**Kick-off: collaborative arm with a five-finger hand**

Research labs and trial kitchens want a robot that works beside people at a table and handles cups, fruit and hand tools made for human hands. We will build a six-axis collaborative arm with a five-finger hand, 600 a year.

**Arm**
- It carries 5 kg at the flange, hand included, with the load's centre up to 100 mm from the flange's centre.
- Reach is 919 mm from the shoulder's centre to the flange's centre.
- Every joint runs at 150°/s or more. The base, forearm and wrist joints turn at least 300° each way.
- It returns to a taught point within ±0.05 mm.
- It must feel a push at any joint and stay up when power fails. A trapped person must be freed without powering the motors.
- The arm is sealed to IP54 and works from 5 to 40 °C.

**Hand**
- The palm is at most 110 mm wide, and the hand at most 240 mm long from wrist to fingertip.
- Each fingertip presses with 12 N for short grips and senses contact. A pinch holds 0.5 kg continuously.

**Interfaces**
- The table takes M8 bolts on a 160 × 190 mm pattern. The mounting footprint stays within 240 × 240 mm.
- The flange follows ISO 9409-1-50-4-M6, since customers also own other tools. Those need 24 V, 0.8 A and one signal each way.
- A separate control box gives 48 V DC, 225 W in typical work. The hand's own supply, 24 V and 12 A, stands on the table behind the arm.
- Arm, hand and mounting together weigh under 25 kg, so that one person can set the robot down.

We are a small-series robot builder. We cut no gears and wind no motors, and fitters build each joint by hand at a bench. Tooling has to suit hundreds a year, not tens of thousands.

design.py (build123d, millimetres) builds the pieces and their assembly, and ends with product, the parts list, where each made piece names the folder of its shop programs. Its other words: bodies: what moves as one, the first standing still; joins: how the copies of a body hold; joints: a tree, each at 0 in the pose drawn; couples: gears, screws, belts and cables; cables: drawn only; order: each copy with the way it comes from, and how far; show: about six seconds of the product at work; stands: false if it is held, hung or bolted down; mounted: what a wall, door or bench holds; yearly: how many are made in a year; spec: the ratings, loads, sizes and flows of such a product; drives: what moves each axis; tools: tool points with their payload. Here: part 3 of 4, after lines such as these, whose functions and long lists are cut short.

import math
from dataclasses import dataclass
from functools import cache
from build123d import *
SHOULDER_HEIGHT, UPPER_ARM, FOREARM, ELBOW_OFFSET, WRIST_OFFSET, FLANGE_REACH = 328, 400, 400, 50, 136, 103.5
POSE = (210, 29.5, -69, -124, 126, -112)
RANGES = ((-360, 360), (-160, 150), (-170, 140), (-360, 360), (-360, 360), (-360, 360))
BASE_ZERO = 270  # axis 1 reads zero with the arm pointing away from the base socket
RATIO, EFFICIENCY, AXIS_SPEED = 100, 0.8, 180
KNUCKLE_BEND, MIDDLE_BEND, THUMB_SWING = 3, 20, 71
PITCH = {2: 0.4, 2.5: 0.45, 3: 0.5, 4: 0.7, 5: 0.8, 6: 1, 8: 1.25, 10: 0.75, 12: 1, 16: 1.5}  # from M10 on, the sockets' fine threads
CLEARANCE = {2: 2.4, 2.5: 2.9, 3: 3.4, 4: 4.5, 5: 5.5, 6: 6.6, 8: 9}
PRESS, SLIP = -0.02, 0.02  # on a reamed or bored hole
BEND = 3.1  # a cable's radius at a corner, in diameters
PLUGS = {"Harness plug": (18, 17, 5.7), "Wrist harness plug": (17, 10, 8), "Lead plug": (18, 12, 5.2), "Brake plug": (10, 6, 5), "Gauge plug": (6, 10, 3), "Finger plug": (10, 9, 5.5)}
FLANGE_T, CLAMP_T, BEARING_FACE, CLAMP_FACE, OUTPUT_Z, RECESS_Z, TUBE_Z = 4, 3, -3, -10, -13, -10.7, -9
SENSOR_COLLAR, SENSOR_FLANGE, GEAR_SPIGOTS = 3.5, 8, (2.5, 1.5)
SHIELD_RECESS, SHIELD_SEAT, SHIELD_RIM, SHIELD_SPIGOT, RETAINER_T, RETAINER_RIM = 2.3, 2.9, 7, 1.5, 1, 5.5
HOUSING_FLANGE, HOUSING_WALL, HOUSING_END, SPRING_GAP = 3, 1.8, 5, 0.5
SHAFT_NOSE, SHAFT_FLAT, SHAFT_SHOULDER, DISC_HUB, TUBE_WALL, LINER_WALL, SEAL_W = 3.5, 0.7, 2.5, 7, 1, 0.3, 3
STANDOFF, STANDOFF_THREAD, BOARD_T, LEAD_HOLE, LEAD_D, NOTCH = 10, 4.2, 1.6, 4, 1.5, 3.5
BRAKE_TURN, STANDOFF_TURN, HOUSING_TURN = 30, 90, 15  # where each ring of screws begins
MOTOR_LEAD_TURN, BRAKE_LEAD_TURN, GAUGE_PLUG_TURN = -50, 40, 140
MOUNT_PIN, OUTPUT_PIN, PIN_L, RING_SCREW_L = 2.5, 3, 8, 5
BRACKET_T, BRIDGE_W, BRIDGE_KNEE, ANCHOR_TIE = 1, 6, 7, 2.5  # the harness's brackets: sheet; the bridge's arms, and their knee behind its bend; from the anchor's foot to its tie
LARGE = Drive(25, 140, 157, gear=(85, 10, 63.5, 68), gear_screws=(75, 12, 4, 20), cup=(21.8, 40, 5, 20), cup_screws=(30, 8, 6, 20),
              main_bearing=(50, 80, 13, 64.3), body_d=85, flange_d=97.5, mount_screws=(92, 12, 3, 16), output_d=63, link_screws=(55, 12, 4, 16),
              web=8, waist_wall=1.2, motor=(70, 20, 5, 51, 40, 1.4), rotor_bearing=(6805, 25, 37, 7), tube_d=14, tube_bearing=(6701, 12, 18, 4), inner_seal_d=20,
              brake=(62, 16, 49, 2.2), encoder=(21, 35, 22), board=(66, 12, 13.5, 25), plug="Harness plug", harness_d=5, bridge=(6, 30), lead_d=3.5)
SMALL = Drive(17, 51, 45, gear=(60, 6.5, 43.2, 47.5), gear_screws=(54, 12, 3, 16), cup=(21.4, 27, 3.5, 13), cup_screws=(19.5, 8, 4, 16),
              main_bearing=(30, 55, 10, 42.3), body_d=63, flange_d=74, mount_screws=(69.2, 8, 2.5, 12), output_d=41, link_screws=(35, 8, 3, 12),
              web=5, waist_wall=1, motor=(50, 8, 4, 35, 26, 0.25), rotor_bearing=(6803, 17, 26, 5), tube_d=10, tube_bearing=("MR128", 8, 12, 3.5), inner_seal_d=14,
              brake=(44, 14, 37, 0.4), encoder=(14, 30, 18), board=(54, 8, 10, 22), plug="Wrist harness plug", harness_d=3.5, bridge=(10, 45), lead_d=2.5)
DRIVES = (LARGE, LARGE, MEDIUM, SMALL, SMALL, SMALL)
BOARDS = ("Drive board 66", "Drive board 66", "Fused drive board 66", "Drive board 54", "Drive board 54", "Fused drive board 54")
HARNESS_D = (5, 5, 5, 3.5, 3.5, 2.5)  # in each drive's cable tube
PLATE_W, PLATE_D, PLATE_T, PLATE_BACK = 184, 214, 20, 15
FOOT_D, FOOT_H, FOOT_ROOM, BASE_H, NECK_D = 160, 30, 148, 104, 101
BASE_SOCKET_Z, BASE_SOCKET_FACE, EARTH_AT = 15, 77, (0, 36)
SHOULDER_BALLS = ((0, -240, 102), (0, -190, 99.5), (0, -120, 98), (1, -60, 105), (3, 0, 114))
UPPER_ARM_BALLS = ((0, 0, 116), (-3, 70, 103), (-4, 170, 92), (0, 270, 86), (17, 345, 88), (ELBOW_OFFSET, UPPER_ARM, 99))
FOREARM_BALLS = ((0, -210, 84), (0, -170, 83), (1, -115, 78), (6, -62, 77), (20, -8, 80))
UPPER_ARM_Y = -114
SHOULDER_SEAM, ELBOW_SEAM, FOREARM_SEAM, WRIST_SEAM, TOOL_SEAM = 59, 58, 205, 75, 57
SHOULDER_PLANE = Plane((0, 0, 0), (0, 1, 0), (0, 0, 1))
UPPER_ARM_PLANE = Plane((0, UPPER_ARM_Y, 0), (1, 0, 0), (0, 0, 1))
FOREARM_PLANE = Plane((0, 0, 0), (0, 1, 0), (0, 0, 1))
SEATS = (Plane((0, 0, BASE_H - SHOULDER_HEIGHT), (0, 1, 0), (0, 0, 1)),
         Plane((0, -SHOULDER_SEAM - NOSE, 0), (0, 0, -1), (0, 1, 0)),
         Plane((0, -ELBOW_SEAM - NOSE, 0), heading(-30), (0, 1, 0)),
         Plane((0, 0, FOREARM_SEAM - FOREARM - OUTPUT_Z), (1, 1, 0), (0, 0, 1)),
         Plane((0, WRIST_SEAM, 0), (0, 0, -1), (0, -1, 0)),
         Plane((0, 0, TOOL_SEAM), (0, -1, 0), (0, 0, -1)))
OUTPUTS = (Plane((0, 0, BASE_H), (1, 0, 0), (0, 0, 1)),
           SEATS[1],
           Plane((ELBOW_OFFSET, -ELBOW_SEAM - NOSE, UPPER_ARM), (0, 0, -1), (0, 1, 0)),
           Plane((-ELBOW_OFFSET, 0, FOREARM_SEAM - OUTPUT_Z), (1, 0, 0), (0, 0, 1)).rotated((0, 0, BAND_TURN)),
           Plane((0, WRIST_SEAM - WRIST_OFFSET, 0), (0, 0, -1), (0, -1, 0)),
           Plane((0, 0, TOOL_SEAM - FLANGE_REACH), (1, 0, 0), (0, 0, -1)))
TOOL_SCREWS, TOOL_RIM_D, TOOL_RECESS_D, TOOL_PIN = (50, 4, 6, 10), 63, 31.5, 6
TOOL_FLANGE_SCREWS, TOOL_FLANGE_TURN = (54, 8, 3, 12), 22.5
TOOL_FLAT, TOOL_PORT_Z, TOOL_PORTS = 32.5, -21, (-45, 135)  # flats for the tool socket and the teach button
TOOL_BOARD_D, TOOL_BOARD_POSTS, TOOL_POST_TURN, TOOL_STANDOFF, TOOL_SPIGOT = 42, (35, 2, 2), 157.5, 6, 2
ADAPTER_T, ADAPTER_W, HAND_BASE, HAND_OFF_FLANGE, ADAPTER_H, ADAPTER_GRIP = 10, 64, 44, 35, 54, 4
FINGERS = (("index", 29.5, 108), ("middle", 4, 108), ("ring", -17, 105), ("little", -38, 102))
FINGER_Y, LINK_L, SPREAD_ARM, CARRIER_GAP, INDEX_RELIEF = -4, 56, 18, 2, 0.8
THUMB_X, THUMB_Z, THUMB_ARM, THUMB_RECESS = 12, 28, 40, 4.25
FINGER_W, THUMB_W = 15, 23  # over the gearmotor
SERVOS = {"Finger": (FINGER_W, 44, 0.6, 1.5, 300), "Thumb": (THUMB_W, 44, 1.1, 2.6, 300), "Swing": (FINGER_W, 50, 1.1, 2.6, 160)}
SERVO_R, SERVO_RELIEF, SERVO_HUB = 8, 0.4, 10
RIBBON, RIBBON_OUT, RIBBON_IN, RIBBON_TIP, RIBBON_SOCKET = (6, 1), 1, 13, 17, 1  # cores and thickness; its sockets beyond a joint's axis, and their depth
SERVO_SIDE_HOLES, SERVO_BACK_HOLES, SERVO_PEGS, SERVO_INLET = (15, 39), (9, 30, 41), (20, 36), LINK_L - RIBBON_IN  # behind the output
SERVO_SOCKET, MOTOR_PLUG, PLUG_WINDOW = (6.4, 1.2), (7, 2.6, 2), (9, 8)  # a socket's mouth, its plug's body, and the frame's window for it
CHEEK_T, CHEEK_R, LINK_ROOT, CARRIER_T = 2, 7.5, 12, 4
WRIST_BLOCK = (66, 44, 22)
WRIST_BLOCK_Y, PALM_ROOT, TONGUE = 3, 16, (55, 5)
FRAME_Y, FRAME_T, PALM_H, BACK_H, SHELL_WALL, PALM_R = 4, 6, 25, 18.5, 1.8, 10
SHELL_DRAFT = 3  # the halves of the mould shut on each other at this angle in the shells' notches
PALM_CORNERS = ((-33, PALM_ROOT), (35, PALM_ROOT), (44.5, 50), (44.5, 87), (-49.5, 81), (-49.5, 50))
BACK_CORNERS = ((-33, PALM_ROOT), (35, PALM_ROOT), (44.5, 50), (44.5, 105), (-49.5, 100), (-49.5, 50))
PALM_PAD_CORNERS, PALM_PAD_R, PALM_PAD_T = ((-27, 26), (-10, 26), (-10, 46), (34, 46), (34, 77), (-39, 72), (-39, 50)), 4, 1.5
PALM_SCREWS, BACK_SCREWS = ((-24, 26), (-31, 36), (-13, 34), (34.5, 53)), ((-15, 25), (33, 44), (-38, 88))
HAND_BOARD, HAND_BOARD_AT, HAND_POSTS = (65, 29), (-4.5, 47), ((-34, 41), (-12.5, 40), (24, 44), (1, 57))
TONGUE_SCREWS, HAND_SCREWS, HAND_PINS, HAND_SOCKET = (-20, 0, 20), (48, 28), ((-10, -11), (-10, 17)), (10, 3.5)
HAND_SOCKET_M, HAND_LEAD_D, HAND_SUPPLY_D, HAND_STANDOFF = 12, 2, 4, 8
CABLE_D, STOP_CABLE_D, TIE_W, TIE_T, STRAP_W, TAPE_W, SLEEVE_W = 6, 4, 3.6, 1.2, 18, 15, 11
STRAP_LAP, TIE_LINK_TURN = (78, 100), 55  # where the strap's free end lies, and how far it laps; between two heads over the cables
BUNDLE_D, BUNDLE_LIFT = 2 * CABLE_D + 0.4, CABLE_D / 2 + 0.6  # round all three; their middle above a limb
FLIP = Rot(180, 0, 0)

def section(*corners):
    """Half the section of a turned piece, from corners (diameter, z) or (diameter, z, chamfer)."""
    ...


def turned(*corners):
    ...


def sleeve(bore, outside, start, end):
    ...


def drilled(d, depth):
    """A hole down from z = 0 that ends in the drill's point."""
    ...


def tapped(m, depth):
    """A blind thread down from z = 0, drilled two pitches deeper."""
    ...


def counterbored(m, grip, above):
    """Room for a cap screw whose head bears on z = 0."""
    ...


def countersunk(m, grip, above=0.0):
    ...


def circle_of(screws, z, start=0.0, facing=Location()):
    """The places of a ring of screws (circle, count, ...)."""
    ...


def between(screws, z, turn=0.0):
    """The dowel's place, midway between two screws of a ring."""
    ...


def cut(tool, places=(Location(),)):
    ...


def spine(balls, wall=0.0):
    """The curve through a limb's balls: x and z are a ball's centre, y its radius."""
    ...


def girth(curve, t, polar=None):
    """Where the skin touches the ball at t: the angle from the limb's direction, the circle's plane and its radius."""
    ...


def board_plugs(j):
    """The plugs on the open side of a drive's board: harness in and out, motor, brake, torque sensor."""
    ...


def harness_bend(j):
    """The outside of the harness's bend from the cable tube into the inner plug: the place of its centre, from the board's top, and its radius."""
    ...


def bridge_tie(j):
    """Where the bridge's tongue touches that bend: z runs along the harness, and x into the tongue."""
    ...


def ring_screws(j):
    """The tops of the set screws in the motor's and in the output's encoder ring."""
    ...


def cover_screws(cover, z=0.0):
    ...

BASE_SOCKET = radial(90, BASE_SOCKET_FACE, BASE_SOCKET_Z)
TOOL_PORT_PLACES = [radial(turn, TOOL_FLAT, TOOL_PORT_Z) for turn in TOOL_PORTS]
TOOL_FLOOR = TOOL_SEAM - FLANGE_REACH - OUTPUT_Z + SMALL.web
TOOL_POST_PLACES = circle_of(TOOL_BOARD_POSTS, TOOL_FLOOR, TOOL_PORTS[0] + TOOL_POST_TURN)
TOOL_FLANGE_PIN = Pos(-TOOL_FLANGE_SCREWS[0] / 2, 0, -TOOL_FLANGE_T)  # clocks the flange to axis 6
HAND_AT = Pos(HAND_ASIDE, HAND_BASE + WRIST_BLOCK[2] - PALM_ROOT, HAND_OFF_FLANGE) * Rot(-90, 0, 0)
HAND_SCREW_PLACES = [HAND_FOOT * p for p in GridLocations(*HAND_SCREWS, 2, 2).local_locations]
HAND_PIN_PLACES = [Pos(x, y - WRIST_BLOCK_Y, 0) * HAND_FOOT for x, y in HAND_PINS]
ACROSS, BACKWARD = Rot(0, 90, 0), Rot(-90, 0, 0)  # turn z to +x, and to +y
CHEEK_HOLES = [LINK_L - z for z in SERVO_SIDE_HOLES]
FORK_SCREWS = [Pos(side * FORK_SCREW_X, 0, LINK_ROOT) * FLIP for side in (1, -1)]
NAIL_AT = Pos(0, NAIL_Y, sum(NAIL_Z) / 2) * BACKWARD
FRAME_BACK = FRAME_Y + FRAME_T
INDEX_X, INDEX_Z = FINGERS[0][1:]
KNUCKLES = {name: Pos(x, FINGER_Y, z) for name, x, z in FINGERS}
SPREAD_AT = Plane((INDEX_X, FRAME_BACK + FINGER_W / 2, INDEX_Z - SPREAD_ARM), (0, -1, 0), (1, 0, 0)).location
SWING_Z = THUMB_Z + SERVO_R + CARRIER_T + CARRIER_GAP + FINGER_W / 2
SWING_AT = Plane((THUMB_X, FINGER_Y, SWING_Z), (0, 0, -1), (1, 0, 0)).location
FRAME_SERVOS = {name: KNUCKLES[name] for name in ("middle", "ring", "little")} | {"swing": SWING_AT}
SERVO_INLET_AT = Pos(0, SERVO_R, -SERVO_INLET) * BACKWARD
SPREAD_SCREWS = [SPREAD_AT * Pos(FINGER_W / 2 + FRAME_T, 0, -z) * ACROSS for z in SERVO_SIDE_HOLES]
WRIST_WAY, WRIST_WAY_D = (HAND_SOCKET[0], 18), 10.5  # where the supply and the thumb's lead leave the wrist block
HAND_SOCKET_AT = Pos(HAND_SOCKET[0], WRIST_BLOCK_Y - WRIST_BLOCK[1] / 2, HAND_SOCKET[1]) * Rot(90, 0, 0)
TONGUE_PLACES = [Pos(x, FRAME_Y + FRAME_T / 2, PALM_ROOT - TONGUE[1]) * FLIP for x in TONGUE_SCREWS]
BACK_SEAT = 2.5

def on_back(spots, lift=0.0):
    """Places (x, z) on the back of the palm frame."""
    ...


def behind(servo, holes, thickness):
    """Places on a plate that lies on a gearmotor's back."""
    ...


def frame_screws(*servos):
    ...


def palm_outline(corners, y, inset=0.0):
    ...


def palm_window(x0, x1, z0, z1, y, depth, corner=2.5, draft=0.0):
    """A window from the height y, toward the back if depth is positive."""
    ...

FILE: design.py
def make_palm_frame():
    """Has a window over each gearmotor's inlet that faces it. The tails of the index's and the thumb's gearmotors swing over a recess and through a window."""
    with BuildPart() as frame:
        with BuildSketch(Plane.XZ.offset(-FRAME_BACK)) as plate:
            Polygon(*BACK_CORNERS, align=None)
            fillet(plate.vertices(), PALM_R)
            with Locations((0, PALM_ROOT)):
                Rectangle(TONGUE[0], 2 * TONGUE[1])
            fillet([v for v in plate.vertices() if abs(abs(v.X) - TONGUE[0] / 2) < 0.01 and abs(v.Y - PALM_ROOT) < 1], 2.2)
        extrude(amount=FRAME_T)
        cut(palm_window(INDEX_X - 11, INDEX_X + 11, INDEX_Z - SERVO_INLET - 3, INDEX_Z + 5, FRAME_Y, FRAME_T))
        cut(palm_window(INDEX_X - 13, INDEX_X + 13, INDEX_Z - SERVO_INLET - 4, INDEX_Z - SPREAD_ARM - 8, FRAME_Y, INDEX_RELIEF))
        cut(palm_window(THUMB_X - 13, THUMB_X + 40, THUMB_Z - SERVO_R - 1, THUMB_Z + SERVO_R + CARRIER_T + 0.5, FRAME_Y, THUMB_RECESS))
        cut(palm_window(THUMB_X - 6, THUMB_X + 6, THUMB_Z - SERVO_R - 1, THUMB_Z + SERVO_R + 1, FRAME_Y, FRAME_T))
        with BuildSketch(*[servo * SERVO_INLET_AT for servo in FRAME_SERVOS.values()]):
            RectangleRounded(*PLUG_WINDOW, 2.5)
        extrude(amount=FRAME_T, mode=Mode.SUBTRACT)
        cut(countersunk(2, FRAME_T), frame_screws(*FRAME_SERVOS) + SPREAD_SCREWS)
        cut(sleeve(0, CLEARANCE[2], -FRAME_T, 0), on_back(PALM_SCREWS))
        cut(sleeve(0, 2.5, -FRAME_T, 0), on_back(BACK_SCREWS))
        cut(sleeve(0, 2, -FRAME_T, 0), on_back(HAND_POSTS))
        cut(tapped(3, 5.2), TONGUE_PLACES)
    return frame.part


def shell_body(corners, y, height, wall=0.0):
    """A half of the palm, from its rim at y out to its face; with a wall, the room inside it."""
    rise = height - math.copysign(wall, height)
    with BuildPart() as body:
        loft([palm_outline(corners, y, wall), palm_outline(corners, y + rise, wall + abs(rise) * math.tan(math.radians(SHELL_DRAFT)))], ruled=True)
        fillet(body.faces().sort_by(Axis.Y)[-1 if height > 0 else 0].edges(), (6 if height > 0 else 8) - wall)
    return body.part


def palm_notches():
    """For the four knuckles, and for the thumb's swing."""
    return [palm_window(FINGERS[3][1] - 8.6, INDEX_X + 11.5, 70, 95, FRAME_Y, -2 * SERVO_R - 0.6, 1, 1.5),
            palm_window(THUMB_X - 18, 60, 5, SWING_Z - FINGER_W / 2 + 0.5, FRAME_Y, -PALM_H - 2, 3, -3)]


def palm_bosses():
    return [p * turned((1.75, 0), (4, 0), (4.5, 1 - PALM_H), (0, 1 - PALM_H), (0, -14), (1.5, -14)) for p in on_back(PALM_SCREWS, -FRAME_T)]


def make_palm_shell():
    with BuildPart() as shell:
        add(shell_body(PALM_CORNERS, FRAME_Y, -PALM_H))
        cut(shell_body(PALM_CORNERS, FRAME_Y, -PALM_H, SHELL_WALL))
        add(palm_notches(), mode=Mode.SUBTRACT)
        add(palm_bosses())
    return shell.part


def make_palm_pad():
    """Rubber sheet on the palm, against which the fingers press their load. Flat: y runs along the fingers."""
    with BuildPart() as pad:
        with BuildSketch() as outline:
            Polygon(*PALM_PAD_CORNERS, align=None)
            fillet(outline.vertices(), PALM_PAD_R)
        extrude(amount=PALM_PAD_T)
    return pad.part


def back_notches():
    """For the fingers' ribbons, and for the supply and the thumb's lead."""
    return [palm_window(x - 4, x + 4, 90, 110, FRAME_BACK, 3, 1, 3) for _, x, _ in FINGERS] + [palm_window(WRIST_WAY[0] - 5.5, WRIST_WAY[0] + 5.5, 10, 22, FRAME_BACK, 12, 1, 3)]


def back_wells():
    return [p * turned((0, 0), (CLEARANCE[2.5], 0), (CLEARANCE[2.5], BACK_SEAT), (5, BACK_SEAT), (5.5, BACK_H), (0, BACK_H)) for p in on_back(BACK_SCREWS)]


def back_bosses():
    return [p * turned((0, 0), (7.4, 0), (8, BACK_H - 1), (0, BACK_H - 1)) for p in on_back(BACK_SCREWS)]


def make_back_shell():
    with BuildPart() as shell:
        add(shell_body(BACK_CORNERS, FRAME_BACK, BACK_H))
        cut(shell_body(BACK_CORNERS, FRAME_BACK, BACK_H, SHELL_WALL))
        add(back_notches(), mode=Mode.SUBTRACT)
        add(back_bosses())
        add(back_wells(), mode=Mode.SUBTRACT)
    return shell.part


def make_wrist_block():
    with BuildPart() as block:
        with BuildSketch(Plane.XY.offset(PALM_ROOT)), Locations((0, WRIST_BLOCK_Y)):
            RectangleRounded(*WRIST_BLOCK[:2], 9)
        extrude(amount=-WRIST_BLOCK[2])
        with BuildSketch(Plane.XY.offset(PALM_ROOT)), Locations((0, FRAME_Y + FRAME_T / 2)):
            SlotCenterToCenter(TONGUE[0], FRAME_T + 0.2)
        extrude(amount=-TONGUE[1], mode=Mode.SUBTRACT)
        cut(counterbored(3, 5.6, 12), [p * Pos(0, 0, 5.6) for p in TONGUE_PLACES])
        cut(tapped(4, 7.2), HAND_SCREW_PLACES)
        cut(drilled(OUTPUT_PIN + PRESS, PIN_L / 2 + 1), HAND_PIN_PLACES)
        cut(sleeve(0, HAND_SOCKET_M, -9, 0), [HAND_SOCKET_AT])
        cut(drilled(HAND_SOCKET_M - PITCH[HAND_SOCKET_M], 39), [HAND_SOCKET_AT])
        cut(drilled(WRIST_WAY_D, PALM_ROOT - HAND_SOCKET[1]), [Pos(*WRIST_WAY, PALM_ROOT), Pos(THUMB_X, FINGER_Y, PALM_ROOT)])
    return block.part


HAND_BOARD_PLACE = on_back([HAND_BOARD_AT], HAND_STANDOFF)[0]
# The mouths of the board's plugs: x, and the edge, toward the fingers (1) or the wrist (-1).
HAND_MOUTHS = {"supply": (WRIST_WAY[0], -1), "thumb": (-3.5, -1), "swing": (-21, -1), "little": (-30.5, 1), "spread": (-20, 1), "ring": (-9.5, 1), "middle": (11.5, 1), "index": (22, 1)}
HAND_PLUGS = {name: ("Harness plug" if name == "supply" else "Finger plug", Pos(x - HAND_BOARD_AT[0], -edge * HAND_BOARD[1] / 2, BOARD_T) * Rot(0, 0, -90 * edge))
              for name, (x, edge) in HAND_MOUTHS.items()}


def make_hand_board():
    """Switches the 24 V by the stop line, and passes it through a fuse for each branch, with the bus, to the twelve gearmotors and five tactile tips."""
    with BuildPart() as board:
        with BuildSketch():
            RectangleRounded(*HAND_BOARD, 3)
            with Locations(*[(x - HAND_BOARD_AT[0], HAND_BOARD_AT[1] - z) for x, z in HAND_POSTS]):
                Circle(1.1, mode=Mode.SUBTRACT)
        extrude(amount=BOARD_T)
    return board.part


# ================================================================ the hand's outer cables
def make_hand_plug():
    """Angled push-pull plug with its release sleeve; the cables leave toward -x."""
    m = HAND_SOCKET_M
    with BuildPart() as plug:
        revolve(section((0.6 * m + 0.1, 2), (0.75 * m, 2), (0.75 * m, m / 2), (m + 4, m / 2, 0.5), (m + 4, 11, 0.5), (m + 2, 11), (m + 2, 28, 2), (0, 28), (0, m / 2), (0.6 * m + 0.1, m / 2)), Axis.Z)
        with BuildSketch(Plane.YZ), Locations((0, 19)):
            SlotOverall(15, 13, rotation=90)
        extrude(amount=-24)
    return plug.part


def make_floor_plug():
    """Lies behind the base, where the outer cables meet the hand's supply."""
    with BuildPart() as plug:
        Box(20, 36, 12, align=(Align.CENTER, Align.MIN, Align.MIN))
        fillet(plug.edges().filter_by(Axis.Y), 3)
    return plug.part


def tie_outline(radius, grow):
    """Round a limb and, at +x, round the cables."""
    lobe, reach = BUNDLE_D / 2 + 0.4, radius + BUNDLE_LIFT
    turn = math.acos((radius - lobe) / reach)
    c, s = math.cos(turn), math.sin(turn)
    big, small = radius + grow, lobe + grow
    with BuildSketch() as outline:
        with BuildLine():
            limb_arc = ThreePointArc((big * c, big * s), (-big, 0), (big * c, -big * s))
            cable_arc = ThreePointArc((reach + small * c, -small * s), (reach + small, 0), (reach + small * c, small * s))
            Line(limb_arc @ 1, cable_arc @ 0)
            Line(cable_arc @ 1, limb_arc @ 0)
        make_face()
    return outline.sketch


def tie_head(radius, turn, tail):
    with PolarLocations(radius + TIE_T / 2, 1, turn):
        Box(5, 6.4, 6.2, align=(Align.MIN, Align.CENTER, Align.CENTER))
        Box(tail, TIE_T, TIE_W, align=(Align.MIN, Align.CENTER, Align.CENTER))


def make_tie(radius, width, heads):
    """With several heads it is a chain of ties, each locked into the next; at 0 a pair of heads lies over the cables. With none it is a strap, whose end laps over it."""
    with BuildPart() as tie:
        extrude(tie_outline(radius, TIE_T), width / 2, both=True)
        extrude(tie_outline(radius, 0), width / 2, both=True, mode=Mode.SUBTRACT)
        for turn in filter(None, heads):
            tie_head(radius, turn, 16)
        if 0 in heads:
            with Locations((radius + BUNDLE_LIFT, 0)):
                for turn in (0, TIE_LINK_TURN):
                    tie_head(BUNDLE_D / 2, turn, 16)
        if not heads:
            inner, outer = 2 * radius + TIE_T, 2 * radius + 4 * TIE_T
            revolve(Rot(0, 0, STRAP_LAP[0]) * section((inner, -width / 2), (outer, -width / 2), (outer, width / 2), (inner, width / 2)), Axis.Z, STRAP_LAP[1])
    return tie.part


def make_bundle_tie():
    with BuildPart() as tie:
        add(sleeve(BUNDLE_D, BUNDLE_D + 2 * TIE_T, -TIE_W / 2, TIE_W / 2))
        tie_head(BUNDLE_D / 2, 0, 7)
    return tie.part


def make_bundle_tape(width):
    return sleeve(BUNDLE_D + 0.4, BUNDLE_D + 1.6, -width / 2, width / 2)


BASE = Pos(0, 0, PLATE_T)
SHOULDER = BASE * Pos(0, 0, SHOULDER_HEIGHT) * Rot(0, 0, POSE[0])
UPPER = SHOULDER * Rot(0, POSE[1], 0)
ELBOW = UPPER * Pos(ELBOW_OFFSET, 0, UPPER_ARM) * Rot(0, -POSE[2], 0)

FORE = ELBOW * Pos(-ELBOW_OFFSET, 0, FOREARM) * Rot(0, 0, POSE[3])
WRIST = FORE * Pos(0, WRIST_OFFSET, 0) * Rot(0, -POSE[4], 0)
TOOL = WRIST * Pos(0, 0, FLANGE_REACH) * Rot(0, 0, POSE[5])
HAND = TOOL * HAND_AT
LINKS = ("base", "shoulder", "upper arm", "elbow", "forearm", "wrist", "hand")
FRAMES = dict(zip(LINKS, (BASE, SHOULDER, UPPER, ELBOW, FORE, WRIST, TOOL)))
AXES = ((0, 0, 1), (0, 1, 0), (0, -1, 0), (0, 0, 1), (0, -1, 0), (0, 0, 1))
HOUSED_IN = ("shoulder", "shoulder", "elbow", "forearm", "forearm", "wrist")
BOLTED_TO = ("base", "upper arm", "upper arm", "elbow", "wrist", "hand")
SEAT_AT = [FRAMES[link] * plane.location for link, plane in zip(HOUSED_IN, SEATS)]
OUTPUT_AT = [FRAMES[link] * plane.location for link, plane in zip(BOLTED_TO, OUTPUTS)]
UP, DOWN = (0, 0, 1), (0, 0, -1)

PLACES, BODIES = {}, {link: [] for link in LINKS}
JOINS, JOINTS, COUPLES, MOTORS, CABLES = [], [], [], [], []


def way(frame, direction=UP):
    return [round(c, 6) for c in (frame * Pos(direction)).position - frame.position]


def spot(frame, point=(0, 0, 0)):
    return [round(c, 4) for c in (frame * Pos(point)).position]


def fit(piece, body, *places):
    """Enters copies of a piece, and gives their names."""
    before = len(PLACES.setdefault(piece, []))
    PLACES[piece] += places
    names = [f"{piece}-{before + k + 1}" for k in range(len(places))]
    BODIES.setdefault(body, []).extend(names)
    return names


def join(firsts, second, kind):
    JOINS.extend([first, second[0], kind] for first in firsts)


def put(names, frame, direction=UP, travel=60):
    return [{"put": names, "from": way(frame, direction), "travel": travel}]


def group(name, steps, frame, direction=UP, travel=60):
    """A sub-assembly that is built aside, and the step that brings it in."""
    return [{"group": name, "steps": steps}] + put([f"@{name}"], frame, direction, travel)


def screwed(piece, body, places, travel=45):
    """Enters screws or pins, and gives a step for each direction that they come from."""
    steps = {}
    for name, place in zip(fit(piece, body, *places), places):
        steps.setdefault(tuple(round(c, 3) + 0.0 for c in way(place)), put([], place, UP, travel)[0])["put"].append(name)
    return list(steps.values())


def cap_screws(screws, body, frame, z, start=0.0, facing=Location(), travel=45):
    return screwed(f"Screw M{screws[2]}x{screws[3]}", body, [frame * p for p in circle_of(screws, z, start, facing)], travel)


def hinge(name, on, moves, frame, axis, span=None):
    JOINTS.append({"name": name, "type": "hinge", "on": on, "moves": moves, "at": spot(frame), "axis": way(frame, axis)} | ({"range": list(span)} if span else {}))


def along(body, frame, *points):
    return [(body, (frame * Pos(p)).position) for p in points]


def cable(d, finish, through):
    """Enters a cable through points (body, point, direction)."""
    through = [p for k, p in enumerate(through) if k == 0 or (p[1] - through[k - 1][1]).dot(p[2]) > 0.3]
    CABLES.append({"d": d, "finish": finish, "through": [[body, list(point), list(direction)] for body, point, direction in through]})


def bent(d, corners):
    """A cable's points along straight runs between corners (body, point), and round each corner."""
    ways = [(b[1] - a[1]).normalized() for a, b in zip(corners, corners[1:])]
    through = [(*corners[0], ways[0])]
    for (body, corner), before, after in zip(corners[1:], ways, ways[1:]):
        half, radius = math.radians(before.get_angle(after)) / 2, BEND * d
        through.append((body, corner - before * radius * math.tan(half), before))
        if half > 0.3:
            through.append((body, corner + (after - before).normalized() * radius * (1 / math.cos(half) - 1), (before + after).normalized()))
        through.append((body, corner + after * radius * math.tan(half), after))
    return through + [(*corners[-1], ways[-1])]


def wire(d, finish, corners):
    cable(d, finish, bent(d, corners))


def hanging(points):
    """A cable's directions in a smooth curve through points (body, point)."""
    ways = [(b[1] - a[1]).normalized() for a, b in zip(points, points[1:])]
    return [ways[0], *((a / (q[1] - p[1]).length + b / (r[1] - q[1]).length).normalized() for a, b, p, q, r in zip(ways, ways[1:], points, points[1:], points[2:])), ways[-1]]


def mouth(piece, place, ahead=0.0):
    """The middle of a plug's mouth, or a point ahead of it."""
    return (place * Pos(ahead, 0, PLUGS[piece][2] / 2)).position


def drive_leads(j, case, at):
    """From the motor, the brake and the torque sensor to their plugs. The sensor's flat lead is bonded along the drive, in line with the groove in the link's seat."""
    motor, brake, gauge = ((piece, Pos(0, 0, j.board_z + BOARD_T) * place) for piece, place in board_plugs(j)[2:])
    polar = lambda r, turn, z: Vector(r, 0, z).rotate(Axis.Z, turn)
    corner, outside, gauge_z = mouth(*motor, BEND * j.lead_d), j.body_d / 2 + 0.25, j.bearing_z + SENSOR_COLLAR + 7
    rising = [polar(j.lead_r, MOTOR_LEAD_TURN, z) for z in (j.wall_z - 1, j.brake_z + 2)]
    wire(j.lead_d, "orange plastic", along(case, at, *rising, (corner.X, corner.Y, j.encoder_z - 2), corner, mouth(*motor)))
    wire(LEAD_D, "blue plastic", along(case, at, polar(j.brake[0] / 2 - 1.1, BRAKE_LEAD_TURN, j.encoder_z), mouth(*brake, BEND * LEAD_D + 1), mouth(*brake)))
    flat = [polar(r, j.gauge_turn, z) for r, z in ((j.gear[3] / 2 + j.waist_wall + 0.25, gauge_z), (outside, gauge_z), (outside, j.stack_z), (j.motor[0] / 2 + 3, j.stack_z + 8))]
    wire(0.3, "#c98a2b plastic", along(case, at, *flat, polar(j.motor[0] / 2 + 3, GAUGE_PLUG_TURN, j.encoder_z), mouth(*gauge, 4), mouth(*gauge)))


def tied_to(bracket, k, body, place):
    tie = fit(f"Harness tie {HARNESS_D[k]}", body, place)
    join(tie, bracket, "tie")
    return [{"put": tie, "in_place": "tied"}]


def harness_bridge(k):
    """Goes on once the harness is threaded through the drive and plugged."""
    j, case = DRIVES[k], HOUSED_IN[k]
    top = SEAT_AT[k] * Pos(0, 0, j.board_z + BOARD_T)
    bridge = fit(f"Harness bridge {j.board[0]}", case, top * Pos(0, 0, j.bridge[0]))
    screws = [top * p for p in circle_of(j.brake_screws, j.bridge[0] + BRACKET_T, STANDOFF_TURN)[:2]]
    return put(bridge, top) + screwed("Screw M2x4", case, screws) + tied_to(bridge, k, case, top * bridge_tie(j))


def drive_unit(k, wired=True):
    """Lays out the drive of axis k + 1; gives the steps that build it on the bench, with its section of the harness if wired, and bolt it into its link."""
    j, at, out, case, link, axis = DRIVES[k], SEAT_AT[k], OUTPUT_AT[k], HOUSED_IN[k], BOLTED_TO[k], f"axis {k + 1}"
    rotor, n, rear_size, bearing = f"rotor {k + 1}", j.size, j.board[0], j.rotor_bearing[0]
    level = lambda z: at * Pos(0, 0, z)

    sensor, keeper = (fit(f"{piece} {n}", case, at) for piece in ("Torque sensor", "Outer clamp ring"))
    flange, inner, tube, liner, cup = (fit(f"{piece} {n}", link, out) for piece in ("Output flange", "Inner clamp ring", "Cable tube", "Cable liner", "Flexspline"))
    main, seal = fit(f"Main bearing outer {n}", case, at) + fit(f"Main bearing inner {n}", link, out), fit(f"Output seal {n}", case, level(CLAMP_FACE))
    sides = [at * Rot(0, 0, j.gauge_turn + turn) for turn in (90, -90)]
    gauges = fit(f"Gauge strip {n}", case, *sides)
    steps = [{"put": flange}] + put(main, at) + put(inner, at) + put(cup, at) + cap_screws(j.cup_screws, link, out, j.cup_z + j.cup[2])
    steps += group(f"sensor {k + 1}", [{"put": sensor}] + put(gauges[:1], sides[0], (1, 0, 0)) + put(gauges[1:], sides[1], (1, 0, 0)), at)
    steps += put(keeper, at, DOWN) + put(seal, at, DOWN) + cap_screws(j.keeper_screws, case, at, -FLANGE_T - CLAMP_T, 180 / j.mount_screws[1], FLIP) + put(tube, at)

    spline, shield, housing, stator = (fit(f"{piece} {n}", case, at) for piece in ("Circular spline", "Motor shield", "Motor housing", "Stator"))
    cam, shaft, magnets = (fit(f"{piece} {n}", rotor, at) for piece in ("Wave generator", "Rotor shaft", "Magnet rotor"))
    races = [fit(f"Bearing {bearing} outer", case, level(z)) + fit(f"Bearing {bearing} inner", rotor, level(z)) for z in (j.front_bearing_z, j.wall_z)]
    races += [fit(f"Bearing {j.tube_bearing[0]} inner", link, level(j.tube_bearing_z)) + fit(f"Bearing {j.tube_bearing[0]} outer", rotor, level(j.tube_bearing_z))]
    coils = fit(f"End winding {n}", case, level(j.stack_z) * FLIP, level(j.stack_z + j.motor[1]))
    inner_seal, retainer_z = fit(f"Inner seal {j.tube_d}", rotor, level(j.nose_z + SEAL_W) * FLIP), j.front_bearing_z - RETAINER_T
    spindle = [{"put": shaft}] + put(inner_seal, at, DOWN) + put(races[2], at) + put(magnets, at, DOWN) + put(races[1], at) + put(shield, at, DOWN) + put(races[0], at, DOWN)
    spindle += put(fit(f"Bearing retainer {bearing}", case, level(retainer_z)), at, DOWN)
    spindle += screwed("Pan screw M2x6", case, [at * p for p in circle_of(j.retainer_screws, retainer_z, 0, FLIP)])
    spindle += put(cam, at, DOWN) + put(fit(f"Circlip {j.rotor_bearing[1]}", rotor, level(j.gear_z) * FLIP), at, DOWN)
    steps += put(spline, at, UP, 100) + put(fit(f"O-ring {n}", case, level(j.shield_z + (GEAR_SPIGOTS[1] + SHIELD_RECESS) / 2)), at, UP, 100) + group(rotor, spindle, at, UP, 100)
    # The rotor is turned slowly while these screws are drawn up crosswise, so that the mesh centres the circular spline.
    steps += cap_screws(j.gear_screws, case, at, j.shield_z + SHIELD_SEAT, travel=90)
    steps += put(fit(f"Wave spring {bearing}", case, level(j.wall_z + j.rotor_bearing[3])), at)
    steps += group(f"stator {k + 1}", [{"put": housing}] + put(stator + coils, at, DOWN), at, UP, 70)
    steps += cap_screws(j.housing_screws, case, at, j.housing_z + HOUSING_FLANGE, HOUSING_TURN, travel=70)

    brake = fit(f"Brake body {j.brake[0]}", case, level(j.brake_z)) + fit(f"Brake disc {j.brake[0]}", rotor, level(j.brake_z))
    motor_ring = fit(f"Motor encoder ring {j.encoder[1]}", rotor, level(j.encoder_z))
    output_ring = fit(f"Output encoder ring {j.encoder[2]}", link, level(j.encoder_z))
    steps += put(brake, at) + cap_screws(j.brake_screws, case, at, j.wall_z + 0.5 + j.brake_screws[3], BRAKE_TURN) + put(liner, at, UP, 130)
    for ring, body, screw in zip((motor_ring, output_ring), (rotor, link), ring_screws(j)):
        steps += put(ring, at) + screwed(f"Set screw M2x{RING_SCREW_L}", body, [level(j.encoder_z) * screw])

    board, top = fit(BOARDS[k], case, level(j.board_z)), level(j.board_z + BOARD_T)
    plugs = [name for piece, place in board_plugs(j) for name in fit(piece, case, top * place)]
    posts = [top * p for p in circle_of(j.brake_screws, 0, STANDOFF_TURN)]
    steps += screwed("Drive standoff", case, [at * p for p in circle_of(j.brake_screws, j.encoder_z, STANDOFF_TURN)])
    steps += group(f"board {k + 1}", [{"put": board}] + put(plugs, at), at)
    steps += screwed(f"Bridge post {rear_size}", case, posts[:2]) + screwed("Screw M2x5", case, posts[2:]) + (harness_bridge(k) if wired else [])

    for firsts, second in ((gauges, sensor), (magnets, shaft), (stator, housing)):
        join(firsts, second, "glue")
    for firsts, second in ((main[1:] + tube, flange), (seal, keeper), (liner, tube), (cam + inner_seal + [race[1] for race in races], shaft)):
        join(firsts, second, "press")
    join(plugs, board, "solder")

    zero = POSE[k] - (BASE_ZERO if k == 0 else 0)
    direction = (0, 0, round(Vector(way(FRAMES[LINKS[k + 1]], AXES[k])).dot(Vector(way(at)))))
    hinge(axis, LINKS[k], LINKS[k + 1], at, direction, [end - zero for end in RANGES[k]])
    hinge(rotor, case, rotor, level(j.stack_z), direction)
    COUPLES.append({"follows": rotor, "drive": axis, "ratio": -RATIO if case == LINKS[k] else RATIO, "between": cam + cup, "unit": True})
    MOTORS.append({"joint": axis, "by": stator + magnets, "rated": j.rated, "peak": j.peak, "speed": AXIS_SPEED, "brake": True})
    drive_leads(j, case, at)

    casting = [{"shoulder": "Shoulder-1", "elbow": "Elbow link-1", "forearm": "Forearm-1", "wrist": "Wrist-1"}[case]]
    mount_pin = fit(f"Dowel {MOUNT_PIN}x{PIN_L}", case, at * between(j.mount_screws, 0.5 - PIN_L / 2, 90))
    output_pin = fit(f"Dowel {OUTPUT_PIN}x{PIN_L}", link, out * between(j.link_screws, OUTPUT_Z - PIN_L / 2))
    join(mount_pin, casting, "press")
    join(output_pin, flange, "press")
    steps += put(output_pin, at, DOWN)
    return put(mount_pin, at, DOWN) + group(f"drive {k + 1}", steps, at, DOWN, 140) + cap_screws(j.mount_screws, case, at, -FLANGE_T - CLAMP_T, 0, FLIP)


def anchor_place(k):
    j = DRIVES[k]
    return OUTPUT_AT[k] * Pos(0, 0, OUTPUT_Z - j.web) * Rot(0, 0, 180 + 180 / j.link_screws[1]) * FLIP


def anchor_tie(k):
    """Where the harness lies on the anchor's tongue: z runs along it, and x into the tongue."""
    return anchor_place(k) * Rot(0, 0, 180) * Pos(DRIVES[k].harness_d / 2, 0, -ANCHOR_TIE)


def output_screws(k, travel):
    """The first two also hold the harness's anchor."""
    j, link = DRIVES[k], BOLTED_TO[k]
    anchor = fit(f"Harness anchor {j.size}", link, anchor_place(k))
    heads = [OUTPUT_AT[k] * p * Pos(0, 0, BRACKET_T * (n < 2)) for n, p in enumerate(circle_of(j.link_screws, OUTPUT_Z - j.web, 0, FLIP))]
    return put(anchor, anchor_place(k), UP, travel) + tied_to(anchor, k, link, anchor_tie(k)) + screwed(f"Screw M{j.link_screws[2]}x{j.link_screws[3]}", link, heads, travel)


def closed(piece, link, cover):
    frame = FRAMES[link]
    shell, gasket, at = fit(piece, link, frame), fit(f"{piece} gasket", link, frame), frame * cover.plane.location
    join(gasket, shell, "glue")
    steps = group(piece.lower(), [{"put": shell}] + put(gasket, at, (1, 0, 0)), at, UP, 80)
    return steps + screwed("Cover screw", link, [frame * p for p in cover_screws(cover)], 90)


def servo(size, name, on, moves, case_at, output_at, span):
    """A gearmotor and the joint that it drives, about x of case_at."""
    _, _, rated, peak, speed = SERVOS[size]
    unit = fit(f"{size} gearmotor", on, case_at) + fit(f"{size} gearmotor output", moves, output_at)
    hinge(name, on, moves, case_at, (1, 0, 0), span)
    MOTORS.append({"joint": name, "by": unit, "rated": rated, "peak": peak, "speed": speed, "brake": False})
    return unit


def plugged(unit, body, case_at):
    """The plug of a lead from the hand's board, which goes in before its gearmotor is mounted."""
    plug = fit("Motor plug", body, case_at * SERVO_INLET_AT)
    join(plug, unit, "press")
    return put(plug, case_at * SERVO_INLET_AT)


def pin_screws(body, joint, half, sides=(1, -1)):
    """The screws in the ends of a pin along x of joint."""
    return screwed("Pin screw", body, [joint * Rot(0, 90 * side, 0) * Pos(0, 0, half) for side in sides])


def ribbon(on, before, moves, beyond, socket, still):
    """The ribbon cable over a joint. Its loop holds the length that the joint takes up as it bends by the angle still left to it."""
    cores, d = RIBBON
    floor, crown = SERVO_R - RIBBON_SOCKET, (SERVO_R + BEND * d) * (1 + math.radians(still) / 2)
    for x in ((k - (cores - 1) / 2) * d for k in range(cores)):
        wire(d, "black rubber", along(on, before, (x, floor, RIBBON_OUT), (x, crown, RIBBON_OUT)) + along(moves, beyond, (x, crown, socket), (x, floor, socket)))


def digit(name, size, on, root, bends, first_range):
    """A finger or the thumb: a gearmotor at root, a link round a second gearmotor, and a fork with the tactile tip."""
    width, link, tip = SERVOS[size][0], f"{name} link", f"{name} tip"
    first = root * Rot(bends[0], 0, 0)
    middle = first * Pos(0, 0, LINK_L)
    second = middle * Rot(bends[1], 0, 0)
    knuckle = servo(size, f"{name} knuckle", on, link, root, first, [end - bends[0] for end in first_range])
    inside = servo(size, f"{name} middle", link, tip, middle, second, (-bends[1], first_range[1] - bends[1]))
    sides = [first * Rot(0, 0, turn) * Plane((width / 2, 0, 0), (0, 0, 1), (1, 0, 0)).location for turn in (0, 180)]
    faces = [first * Rot(0, 0, turn) * Pos(0, SERVO_R, LINK_L / 2) * BACKWARD for turn in (0, 180)]
    cheeks, pins = fit(f"{size} cheek", link, *sides), fit(f"{size} pin", link, first * ACROSS * Rot(0, 0, 90)) + fit(f"{size} pin", tip, second * ACROSS * Rot(0, 0, 90))
    shells = fit(f"{size} back", link, faces[0]) + fit(f"{size} pad", link, faces[1])
    fork, pad, nail = fit(f"{size} fork", tip, second), fit(f"{size} tactile tip", tip, second), fit(f"{size} nail", tip, second * NAIL_AT)
    steps = [{"put": inside}]
    for cheek, side, shell, face in zip(cheeks, sides, shells, faces):
        steps += put([cheek], side) + screwed("Sunk screw M2x6", link, [side * Pos(x, 0, CHEEK_T) for x in CHEEK_HOLES]) + put([shell], face)
    end = [{"put": fork}] + put(pad, second) + screwed("Sunk screw M2x6", tip, [second * p for p in FORK_SCREWS]) + put(nail, second * NAIL_AT)
    steps += group(tip, end, second) + put(pins[1:], second, (1, 0, 0)) + pin_screws(tip, second, width / 2 + CHEEK_T)
    steps += put(knuckle, root, DOWN) + put(pins[:1], first, (1, 0, 0)) + pin_screws(link, first, width / 2 + CHEEK_T) + plugged(knuckle, on, root)
    join(shells, inside, "glue")
    join(nail, pad, "glue")
    join(cheeks + knuckle[1:], pins[:1], "press")
    join(fork + inside[1:], pins[1:], "press")
    ribbon(on, root, link, first, RIBBON_IN, first_range[1] - bends[0])
    ribbon(link, middle, tip, second, RIBBON_TIP, first_range[1] - bends[1])
    return steps


def carried(name, piece, at, root, holes, hub):
    """The carrier of the index or the thumb, screwed to the gearmotor at root and pressed into hub."""
    carrier = fit(piece, f"{name} root", at)
    join(hub, carrier, "press")
    return put(carrier, at) + screwed("Sunk screw M2x8", f"{name} root", behind(root, holes, CARRIER_T))


def hand_unit():
    """Lays out the hand; gives the steps that build it."""
    back, front = (0, 1, 0), (0, -1, 0)
    swung = HAND * Pos(THUMB_X, FINGER_Y, THUMB_Z) * Rot(0, 0, -THUMB_SWING)
    thumb_root = swung * Plane((THUMB_ARM, 0, 0), (0, -1, 0), (1, 0, 0)).location
    spread_at, swing_at = HAND * SPREAD_AT, HAND * SWING_AT * Rot(THUMB_SWING + 90, 0, 0)
    spread = servo("Finger", "index spread", "hand", "index root", spread_at, spread_at, (-10, 10))
    JOINTS[-1]["after"] = {"middle knuckle": 100 - KNUCKLE_BEND}  # inward, the index crosses over the bent middle finger
    swing = servo("Swing", "thumb swing", "hand", "thumb root", HAND * SWING_AT, swing_at, (-THUMB_SWING, 105 - THUMB_SWING))

    def finger(name):
        return group(f"{name} finger", digit(name, "Finger", "hand", HAND * KNUCKLES[name], (KNUCKLE_BEND, MIDDLE_BEND), (0, 110)), HAND, front)

    def through_frame(places):
        return screwed("Sunk screw M2x10", "hand", [HAND * p for p in places])

    # The spread's gearmotor covers a screw of the middle finger, and the ring finger covers one of the spread's.
    steps = [{"put": fit("Palm frame", "hand", HAND)}] + finger("middle") + through_frame(frame_screws("middle"))
    steps += group("spread", [{"put": spread}] + plugged(spread, "hand", spread_at), HAND, back) + through_frame(SPREAD_SCREWS)
    index = digit("index", "Finger", "index root", HAND * KNUCKLES["index"], (KNUCKLE_BEND, MIDDLE_BEND), (0, 110))
    more = carried("index", "Index carrier", HAND * Plane((INDEX_X, FRAME_Y, INDEX_Z - SPREAD_ARM), (0, 0, 1), back).location, HAND * KNUCKLES["index"], SERVO_BACK_HOLES[:2], spread[1:])
    steps += group("index finger", index + more, HAND, front) + pin_screws("index root", spread_at, FINGER_W / 2, [-1]) + finger("ring") + finger("little")
    thumb = digit("thumb", "Thumb", "thumb root", thumb_root, (0, 0), (-40, 90))
    more = carried("thumb", "Thumb carrier", swung * Pos(0, 0, SERVO_R), thumb_root * Rot(0, 0, 180), SERVO_BACK_HOLES[:2], swing[1:])
    steps += group("thumb", thumb + more + put(swing, HAND) + pin_screws("thumb root", swing_at, FINGER_W / 2, [-1]) + plugged(swing, "hand", HAND * SWING_AT), HAND, front)
    steps += through_frame(frame_screws("ring", "little", "swing"))

    shell, pad = fit("Palm shell", "hand", HAND), fit("Palm pad", "hand", HAND * Plane.XZ.offset(PALM_H - FRAME_Y).location)
    join(pad, shell, "glue")
    steps += group("palm", [{"put": shell}] + put(pad, HAND, front), HAND, front, 170) + screwed("Tapping screw", "hand", [HAND * p for p in on_back(PALM_SCREWS)])
    block = fit("Wrist block", "hand", HAND)
    dowels = fit(f"Dowel {OUTPUT_PIN}x{PIN_L}", "hand", *[HAND * p * Pos(0, 0, -PIN_L / 2) for p in HAND_PIN_PLACES])
    join(dowels, block, "press")
    steps += put(block, HAND, DOWN) + screwed("Screw M3x10", "hand", [HAND * p * Pos(0, 0, 5.6) for p in TONGUE_PLACES]) + put(dowels, HAND, DOWN)
    steps += screwed("Hand socket", "hand", [HAND * HAND_SOCKET_AT])
    board = fit("Hand board", "hand", HAND * HAND_BOARD_PLACE)
    plugs = [name for piece, place in HAND_PLUGS.values() for name in fit(piece, "hand", HAND * HAND_BOARD_PLACE * place)]
    join(plugs, board, "solder")
    steps += screwed("Standoff", "hand", [HAND * p for p in on_back(HAND_POSTS)]) + group("hand board", [{"put": board}] + put(plugs, HAND, back), HAND, back)
    steps += screwed("Screw M2x5", "hand", [HAND * p for p in on_back(HAND_POSTS, HAND_STANDOFF + BOARD_T)])
    hand_leads(thumb_root)
    return steps + put(fit("Back shell", "hand", HAND), HAND, back) + screwed("Screw M2.5x8", "hand", [HAND * p for p in on_back(BACK_SCREWS, BACK_SEAT)])


def hand_leads(thumb_root):
    """Each comes to its plug on the open side of the board round a bend, which gives it the slack to be plugged."""
    def into(name, run):
        piece, place = HAND_PLUGS[name]
        return along("hand", HAND * HAND_BOARD_PLACE, mouth(piece, place, run), mouth(piece, place))

    def lead(*corners):
        wire(HAND_LEAD_D, "red plastic", [corner for run in corners for corner in run])

    def out_of(body, case_at, run):
        return along(body, case_at * SERVO_INLET_AT, (0, 0, MOTOR_PLUG[2]), (0, 0, MOTOR_PLUG[2] + run))

    bend, edge = BEND * HAND_LEAD_D, HAND_BOARD_AT[1] + HAND_BOARD[1] / 2
    lane = FRAME_Y + MOTOR_PLUG[2] + bend
    for name, x, z in FINGERS:
        turn = z - SERVO_INLET + 2 * bend
        lead(out_of("index root" if name == "index" else "hand", HAND * KNUCKLES[name], bend), along("hand", HAND, (x, lane, turn)), into(name, turn - edge))
    lead(out_of("hand", HAND * SWING_AT, bend + 1), along("hand", HAND, (THUMB_X - SERVO_INLET + 1.5, lane + 1, edge - HAND_BOARD[1] - bend)), into("swing", bend))
    lead(out_of("hand", HAND * SPREAD_AT, 4.5), into("spread", 11))
    # The thumb's lead leaves by the axis of its swing, and shares the wrist block's bores with the supply.
    (x, z), y, socket_y = HAND_SOCKET, WRIST_WAY[1], WRIST_BLOCK_Y - WRIST_BLOCK[1] / 2 + 7
    thumb, supply = Vector(x - 3, y, z + 2.5), Vector(x + 1, y, z - 1.5)
    lead(out_of("thumb root", thumb_root, THUMB_Z - SERVO_R - MOTOR_PLUG[2] - thumb.Z), along("hand", HAND, thumb, (thumb.X, y + 1, PALM_ROOT + 7)), into("thumb", 5))
    wire(HAND_SUPPLY_D, "red plastic", along("hand", HAND, (x, socket_y, z), (supply.X, FINGER_Y, supply.Z), supply, (supply.X, y, PALM_ROOT + 4)) + into("supply", 3))


def tie_round(link, balls, plane, z, toward, width=TIE_W):
    """The place and radius of a tie round a limb at z, with the cables on the side toward."""
    curve = spine(balls)
    t = min((k / 200 for k in range(201)), key=lambda t: abs(curve.position_at(t).Z - z))
    ring = FRAMES[link] * plane.location * girth(curve, t)[1].location
    radius = max(girth(curve, t + side * width / 2 / curve.length)[2] for side in (-1, 0, 1))
    return facing(ring, toward), round(radius + 0.03, 2), width


def facing(ring, toward):
    axis = Vector(way(ring))
    return Plane(ring.position, Vector(toward) - axis * axis.dot(Vector(toward)), axis).location


TIES = {"Neck strap": ("shoulder", "Shoulder", *tie_round("shoulder", SHOULDER_BALLS, SHOULDER_PLANE, -146, (-1, 0.06, 0), STRAP_W), ()),
        "Neck tie": ("shoulder", "Shoulder", *tie_round("shoulder", SHOULDER_BALLS, SHOULDER_PLANE, -109, (-1, 0, 0)), (95,)),
        "Upper arm tie": ("upper arm", "Upper arm", *tie_round("upper arm", UPPER_ARM_BALLS, UPPER_ARM_PLANE, 258, (-1, -0.5, -0.5)), (0, 180)),
        "Forearm tie": ("forearm", "Forearm", *tie_round("forearm", FOREARM_BALLS, FOREARM_PLANE, -126, (0, 0.1, -1)), (0, 165)),
        "Wrist tie": ("wrist", "Wrist", facing(WRIST * Pos(0, 0, TOOL_SEAM - 5), (0, 1, -0.1)), 40.5, TIE_W, (180,))}


def under_tie(name):
    link, _, at, radius, width, _ = TIES[name]
    return held(link, at, (1, 0, 0), *[(radius + BUNDLE_LIFT, 0, z) for z in (-width / 2 - 3, width / 2 + 3)])


def held(body, frame, outward, *points):
    """Points at which the outer cables lie flat, with the thin one toward outward."""
    return [(*point, Vector(way(frame, outward))) for point in along(body, frame, *points)]


def bundle_places(points):
    """A frame at each point of the outer cables, z along them; they twist evenly from each hold to the next."""
    planes, last = [], 0
    for k, ((_, point, *hold), ahead) in enumerate(zip(points, hanging(points))):
        outward = planes[-1].x_dir if planes else hold[0]
        planes.append(Plane(point, outward - ahead * ahead.dot(outward), ahead))
        if hold and k:
            twist = math.degrees(math.atan2(planes[k].y_dir.dot(hold[0]), planes[k].x_dir.dot(hold[0])))
            planes[last:], last = [Plane(plane.location * Rot(0, 0, twist * n / (k - last))) for n, plane in enumerate(planes[last:])], k
    return [plane.location for plane in planes]


def outer_cables():
    """From the plug on the floor up the outside of the arm to the hand, with slack at base, elbow and wrist; gives the steps that bundle them."""
    tied = along("base", BASE, (70, 86, 40), (80, 60, 100)) + along("forearm", FORE, (-16, 63, -88))
    at_plug = held("hand", HAND * HAND_SOCKET_AT, (0, 1, 0), (-36, 0, 19), (-30, 0, 19), (-24, 0, 19))
    taped, apart = along("base", BASE, (75, 76, 57)) + along("elbow", ELBOW, (92, -53, 66)), along("upper arm", UPPER, (80, -60, 22), (74, -84, 96))
    points = held("base", FLOOR_PLUG, UP, (0, 0, 5), (0, -10, 5)) + along("base", BASE, (52, 128, 10)) + [tied[0], taped[0], tied[1]]
    points += along("base", BASE, (60, 48, 164), (8, 62, 168), (-36, 63, 128), (-54, 58, 73), (-68, 22, 65), (-61, -4, 112))
    points += under_tie("Neck strap") + under_tie("Neck tie") + along("shoulder", SHOULDER, (52, -33, -65)) + apart + along("upper arm", UPPER, (62, -94, 184))
    points += under_tie("Upper arm tie") + along("upper arm", UPPER, (80, -83, 291)) + taped[1:] + along("elbow", ELBOW, (76, -44, 106), (35, -20, 174))
    points += along("forearm", FORE, (-34, 45, -176)) + under_tie("Forearm tie") + along("forearm", FORE, (-20, 45, -102)) + tied[2:] + along("forearm", FORE, (12, 98, -80))
    points += along("wrist", WRIST, (-74, 12, 16), (-40, 27, 27)) + under_tie("Wrist tie")
    points += along("hand", HAND, (-12, 60, -93), (-52, 36, -48), (-71, 10, -16), (-71, -21, -2), (-50, -39, 1)) + at_plug
    places = bundle_places(points)
    loose = [0 if len(point) > 2 or point in tied + taped else 0.8 for point in points]
    for d, finish, turn, stray in ((CABLE_D, "#1d5c2e rubber", 90, 0), (CABLE_D, "black rubber", -90, 0), (STOP_CABLE_D, "black rubber", 0, 9)):
        lay = [place * Rot(0, 0, turn) * Pos((BUNDLE_D - d) / 2 + gap + stray * (point in apart), 0) for point, place, gap in zip(points, places, loose)]
        cable(d, finish, [(point[0], at.position, Vector(way(at))) for point, at in zip(points, lay)])
    return [{"put": fit(piece, point[0], places[points.index(point)]), "in_place": how}
            for piece, spots, how in (("Bundle tie", tied, "tied"), ("Bundle tape", taped, "wound"), ("Marker sleeve", at_plug[1:2], "wound")) for point in spots]


def plug_level(j):
    return j.board_z + BOARD_T + PLUGS[j.plug][2] / 2


def through_drive(k):
    """The harness from the inner plug on a drive's board round its bend under the bridge's tie; then its corners down the cable tube, to just before the anchor's tie."""
    j, d, (centre, radius) = DRIVES[k], HARNESS_D[k], harness_bend(DRIVES[k])
    places = [SEAT_AT[k] * Pos(0, 0, j.board_z + BOARD_T) * centre * Rot(0, turn, 0) * Pos(0, 0, radius - d / 2) for turn in (0, 45, 90)]
    bend = [(HOUSED_IN[k], at.position, Vector(way(at, (1, 0, 0)))) for at in places]
    return bend, along(HOUSED_IN[k], places[-1], (0, 0, 0), (5, 0, 0)) + along(BOLTED_TO[k], anchor_tie(k), (-d / 2, 0, -10))


def behind_output(k, z):
    """The corner at z of a drive at which the harness turns away from its axis."""
    return along(BOLTED_TO[k], anchor_tie(k), (-HARNESS_D[k] / 2, 0, OUTPUT_Z - DRIVES[k].web + ANCHOR_TIE - z))


def to_board(k, run):
    """The harness from its last corner into the outer plug on a drive's board."""
    j = DRIVES[k]
    return along(HOUSED_IN[k], SEAT_AT[k], (j.board[3] + run, 0, plug_level(j)), (j.board[3], 0, plug_level(j)))


def over_joint(k, z, onward, last_bend=()):
    """A section through a drive, round a corner at z behind its output, and on by further corners; it may end in the bend of the next drive."""
    bend, corners = through_drive(k)
    cable(HARNESS_D[k], GREY, bend + bent(HARNESS_D[k], corners + behind_output(k, z) + onward) + [(body, point, -ahead) for body, point, ahead in last_bend[::-1]])


def harness():
    """Seven sections, from the base socket to the tool board, of loose, finely stranded PTFE cores in an open braid, laid at mid travel.
    In each joint the cores twist about each other in the lined cable tube, between the tie on the bridge and that on the anchor. A whole turn shortens that run by about 0.3,
    which its bend gives. A section is threaded through before the housing of its last plug is clipped over the crimped contacts."""
    over_joint(0, BASE_SOCKET_Z - BASE_H, along("base", BASE * BASE_SOCKET, (0, 0, -7)))
    wire(HARNESS_D[1], GREY, to_board(0, 16.5)[::-1] + along("shoulder", SHOULDER, (0, 39.5, -73)) + to_board(1, 16))
    bend, corners = through_drive(2)
    over_joint(1, -40, along("upper arm", UPPER, (-14, UPPER_ARM_Y, 130), (8, UPPER_ARM_Y, 300)) + behind_output(2, -40) + corners[::-1], bend)
    over_joint(3, -75, to_board(2, 18))
    wire(HARNESS_D[4], GREY, to_board(3, 11)[::-1] + along("forearm", SEAT_AT[3], (33, 0, 120)) + to_board(4, 20))
    over_joint(4, -27.7, to_board(5, 11.3))
    over_joint(5, OUTPUT_Z - SMALL.web - TOOL_STANDOFF - BOARD_T - PLUGS["Finger plug"][2] / 2, along("hand", TOOL_BOARD_AT, mouth("Finger plug", TOOL_PLUGS[0])))
    for side, plug in zip((1, -1), TOOL_PLUGS[1:]):
        level = PLUGS["Finger plug"][2] / 2
        wire(LEAD_D, GREY, along("hand", TOOL_BOARD_AT, (side * (TOOL_FLAT - 7), 0, level), (side * 20.5, 0, level), mouth("Finger plug", plug, 11), mouth("Finger plug", plug)))
    wire(2.5, "#9acd32 plastic", along("base", BASE * BASE_SOCKET, (0, -4.5, -7), (0, -4.5, -18), (-41, -8, -27)) + along("base", EARTH_PLACE, (0, 10, 14), (0, 10, 0.8)))


GREY = "dark grey plastic"
FLOOR_PLUG = Pos(35, 175, 0)
EARTH_PLACE = BASE * Pos(*EARTH_AT, BASE_H + OUTPUT_Z - LARGE.web) * Rot(0, 0, 90) * FLIP
TOOL_BOARD_AT = TOOL * Rot(0, 0, TOOL_PORTS[0]) * Pos(0, 0, TOOL_FLOOR + TOOL_STANDOFF + BOARD_T)  # its top
TOOL_PLUGS = [Pos(-7.5, 0), Pos(4, 13), Pos(-4, -13) * Rot(0, 0, 180)]  # harness, tool socket, teach button

def tool_unit():
    """Tool head with its board, which is wired before the tool flange closes it, and the hand's adapter."""
    head, flange, board = fit("Tool head", "hand", TOOL), fit("Tool flange", "hand", TOOL), fit("Tool board", "hand", TOOL_BOARD_AT * Pos(0, 0, -BOARD_T))
    plugs = fit("Finger plug", "hand", *[TOOL_BOARD_AT * place for place in TOOL_PLUGS])
    adapter, pin = fit("Hand adapter", "hand", TOOL), fit(f"Dowel {TOOL_PIN}x12", "hand", TOOL * circle_of(TOOL_SCREWS, -6)[0])
    clocking = fit(f"Dowel {OUTPUT_PIN}x{PIN_L}", "hand", TOOL * TOOL_FLANGE_PIN * Pos(0, 0, -PIN_L / 2))
    join(plugs, board, "solder")
    join(pin, adapter, "press")
    join(clocking, head, "press")
    steps = group("tool head", [{"put": head}] + put(clocking, TOOL), TOOL) + output_screws(5, 45)
    steps += screwed("Small socket", "hand", [TOOL * TOOL_PORT_PLACES[0]]) + screwed("Teach button", "hand", [TOOL * TOOL_PORT_PLACES[1]])
    steps += screwed("Short standoff", "hand", [TOOL * p for p in TOOL_POST_PLACES]) + group("tool board", [{"put": board}] + put(plugs, TOOL), TOOL)
    steps += screwed("Screw M2x5", "hand", [TOOL * p * Pos(0, 0, TOOL_STANDOFF + BOARD_T) for p in TOOL_POST_PLACES])
    steps += put(flange, TOOL) + cap_screws(TOOL_FLANGE_SCREWS, "hand", TOOL, -4, TOOL_FLANGE_TURN)
    return steps + group("hand adapter", [{"put": adapter}] + put(pin, TOOL, DOWN), TOOL) + cap_screws(TOOL_SCREWS, "hand", TOOL, ADAPTER_GRIP, 45)
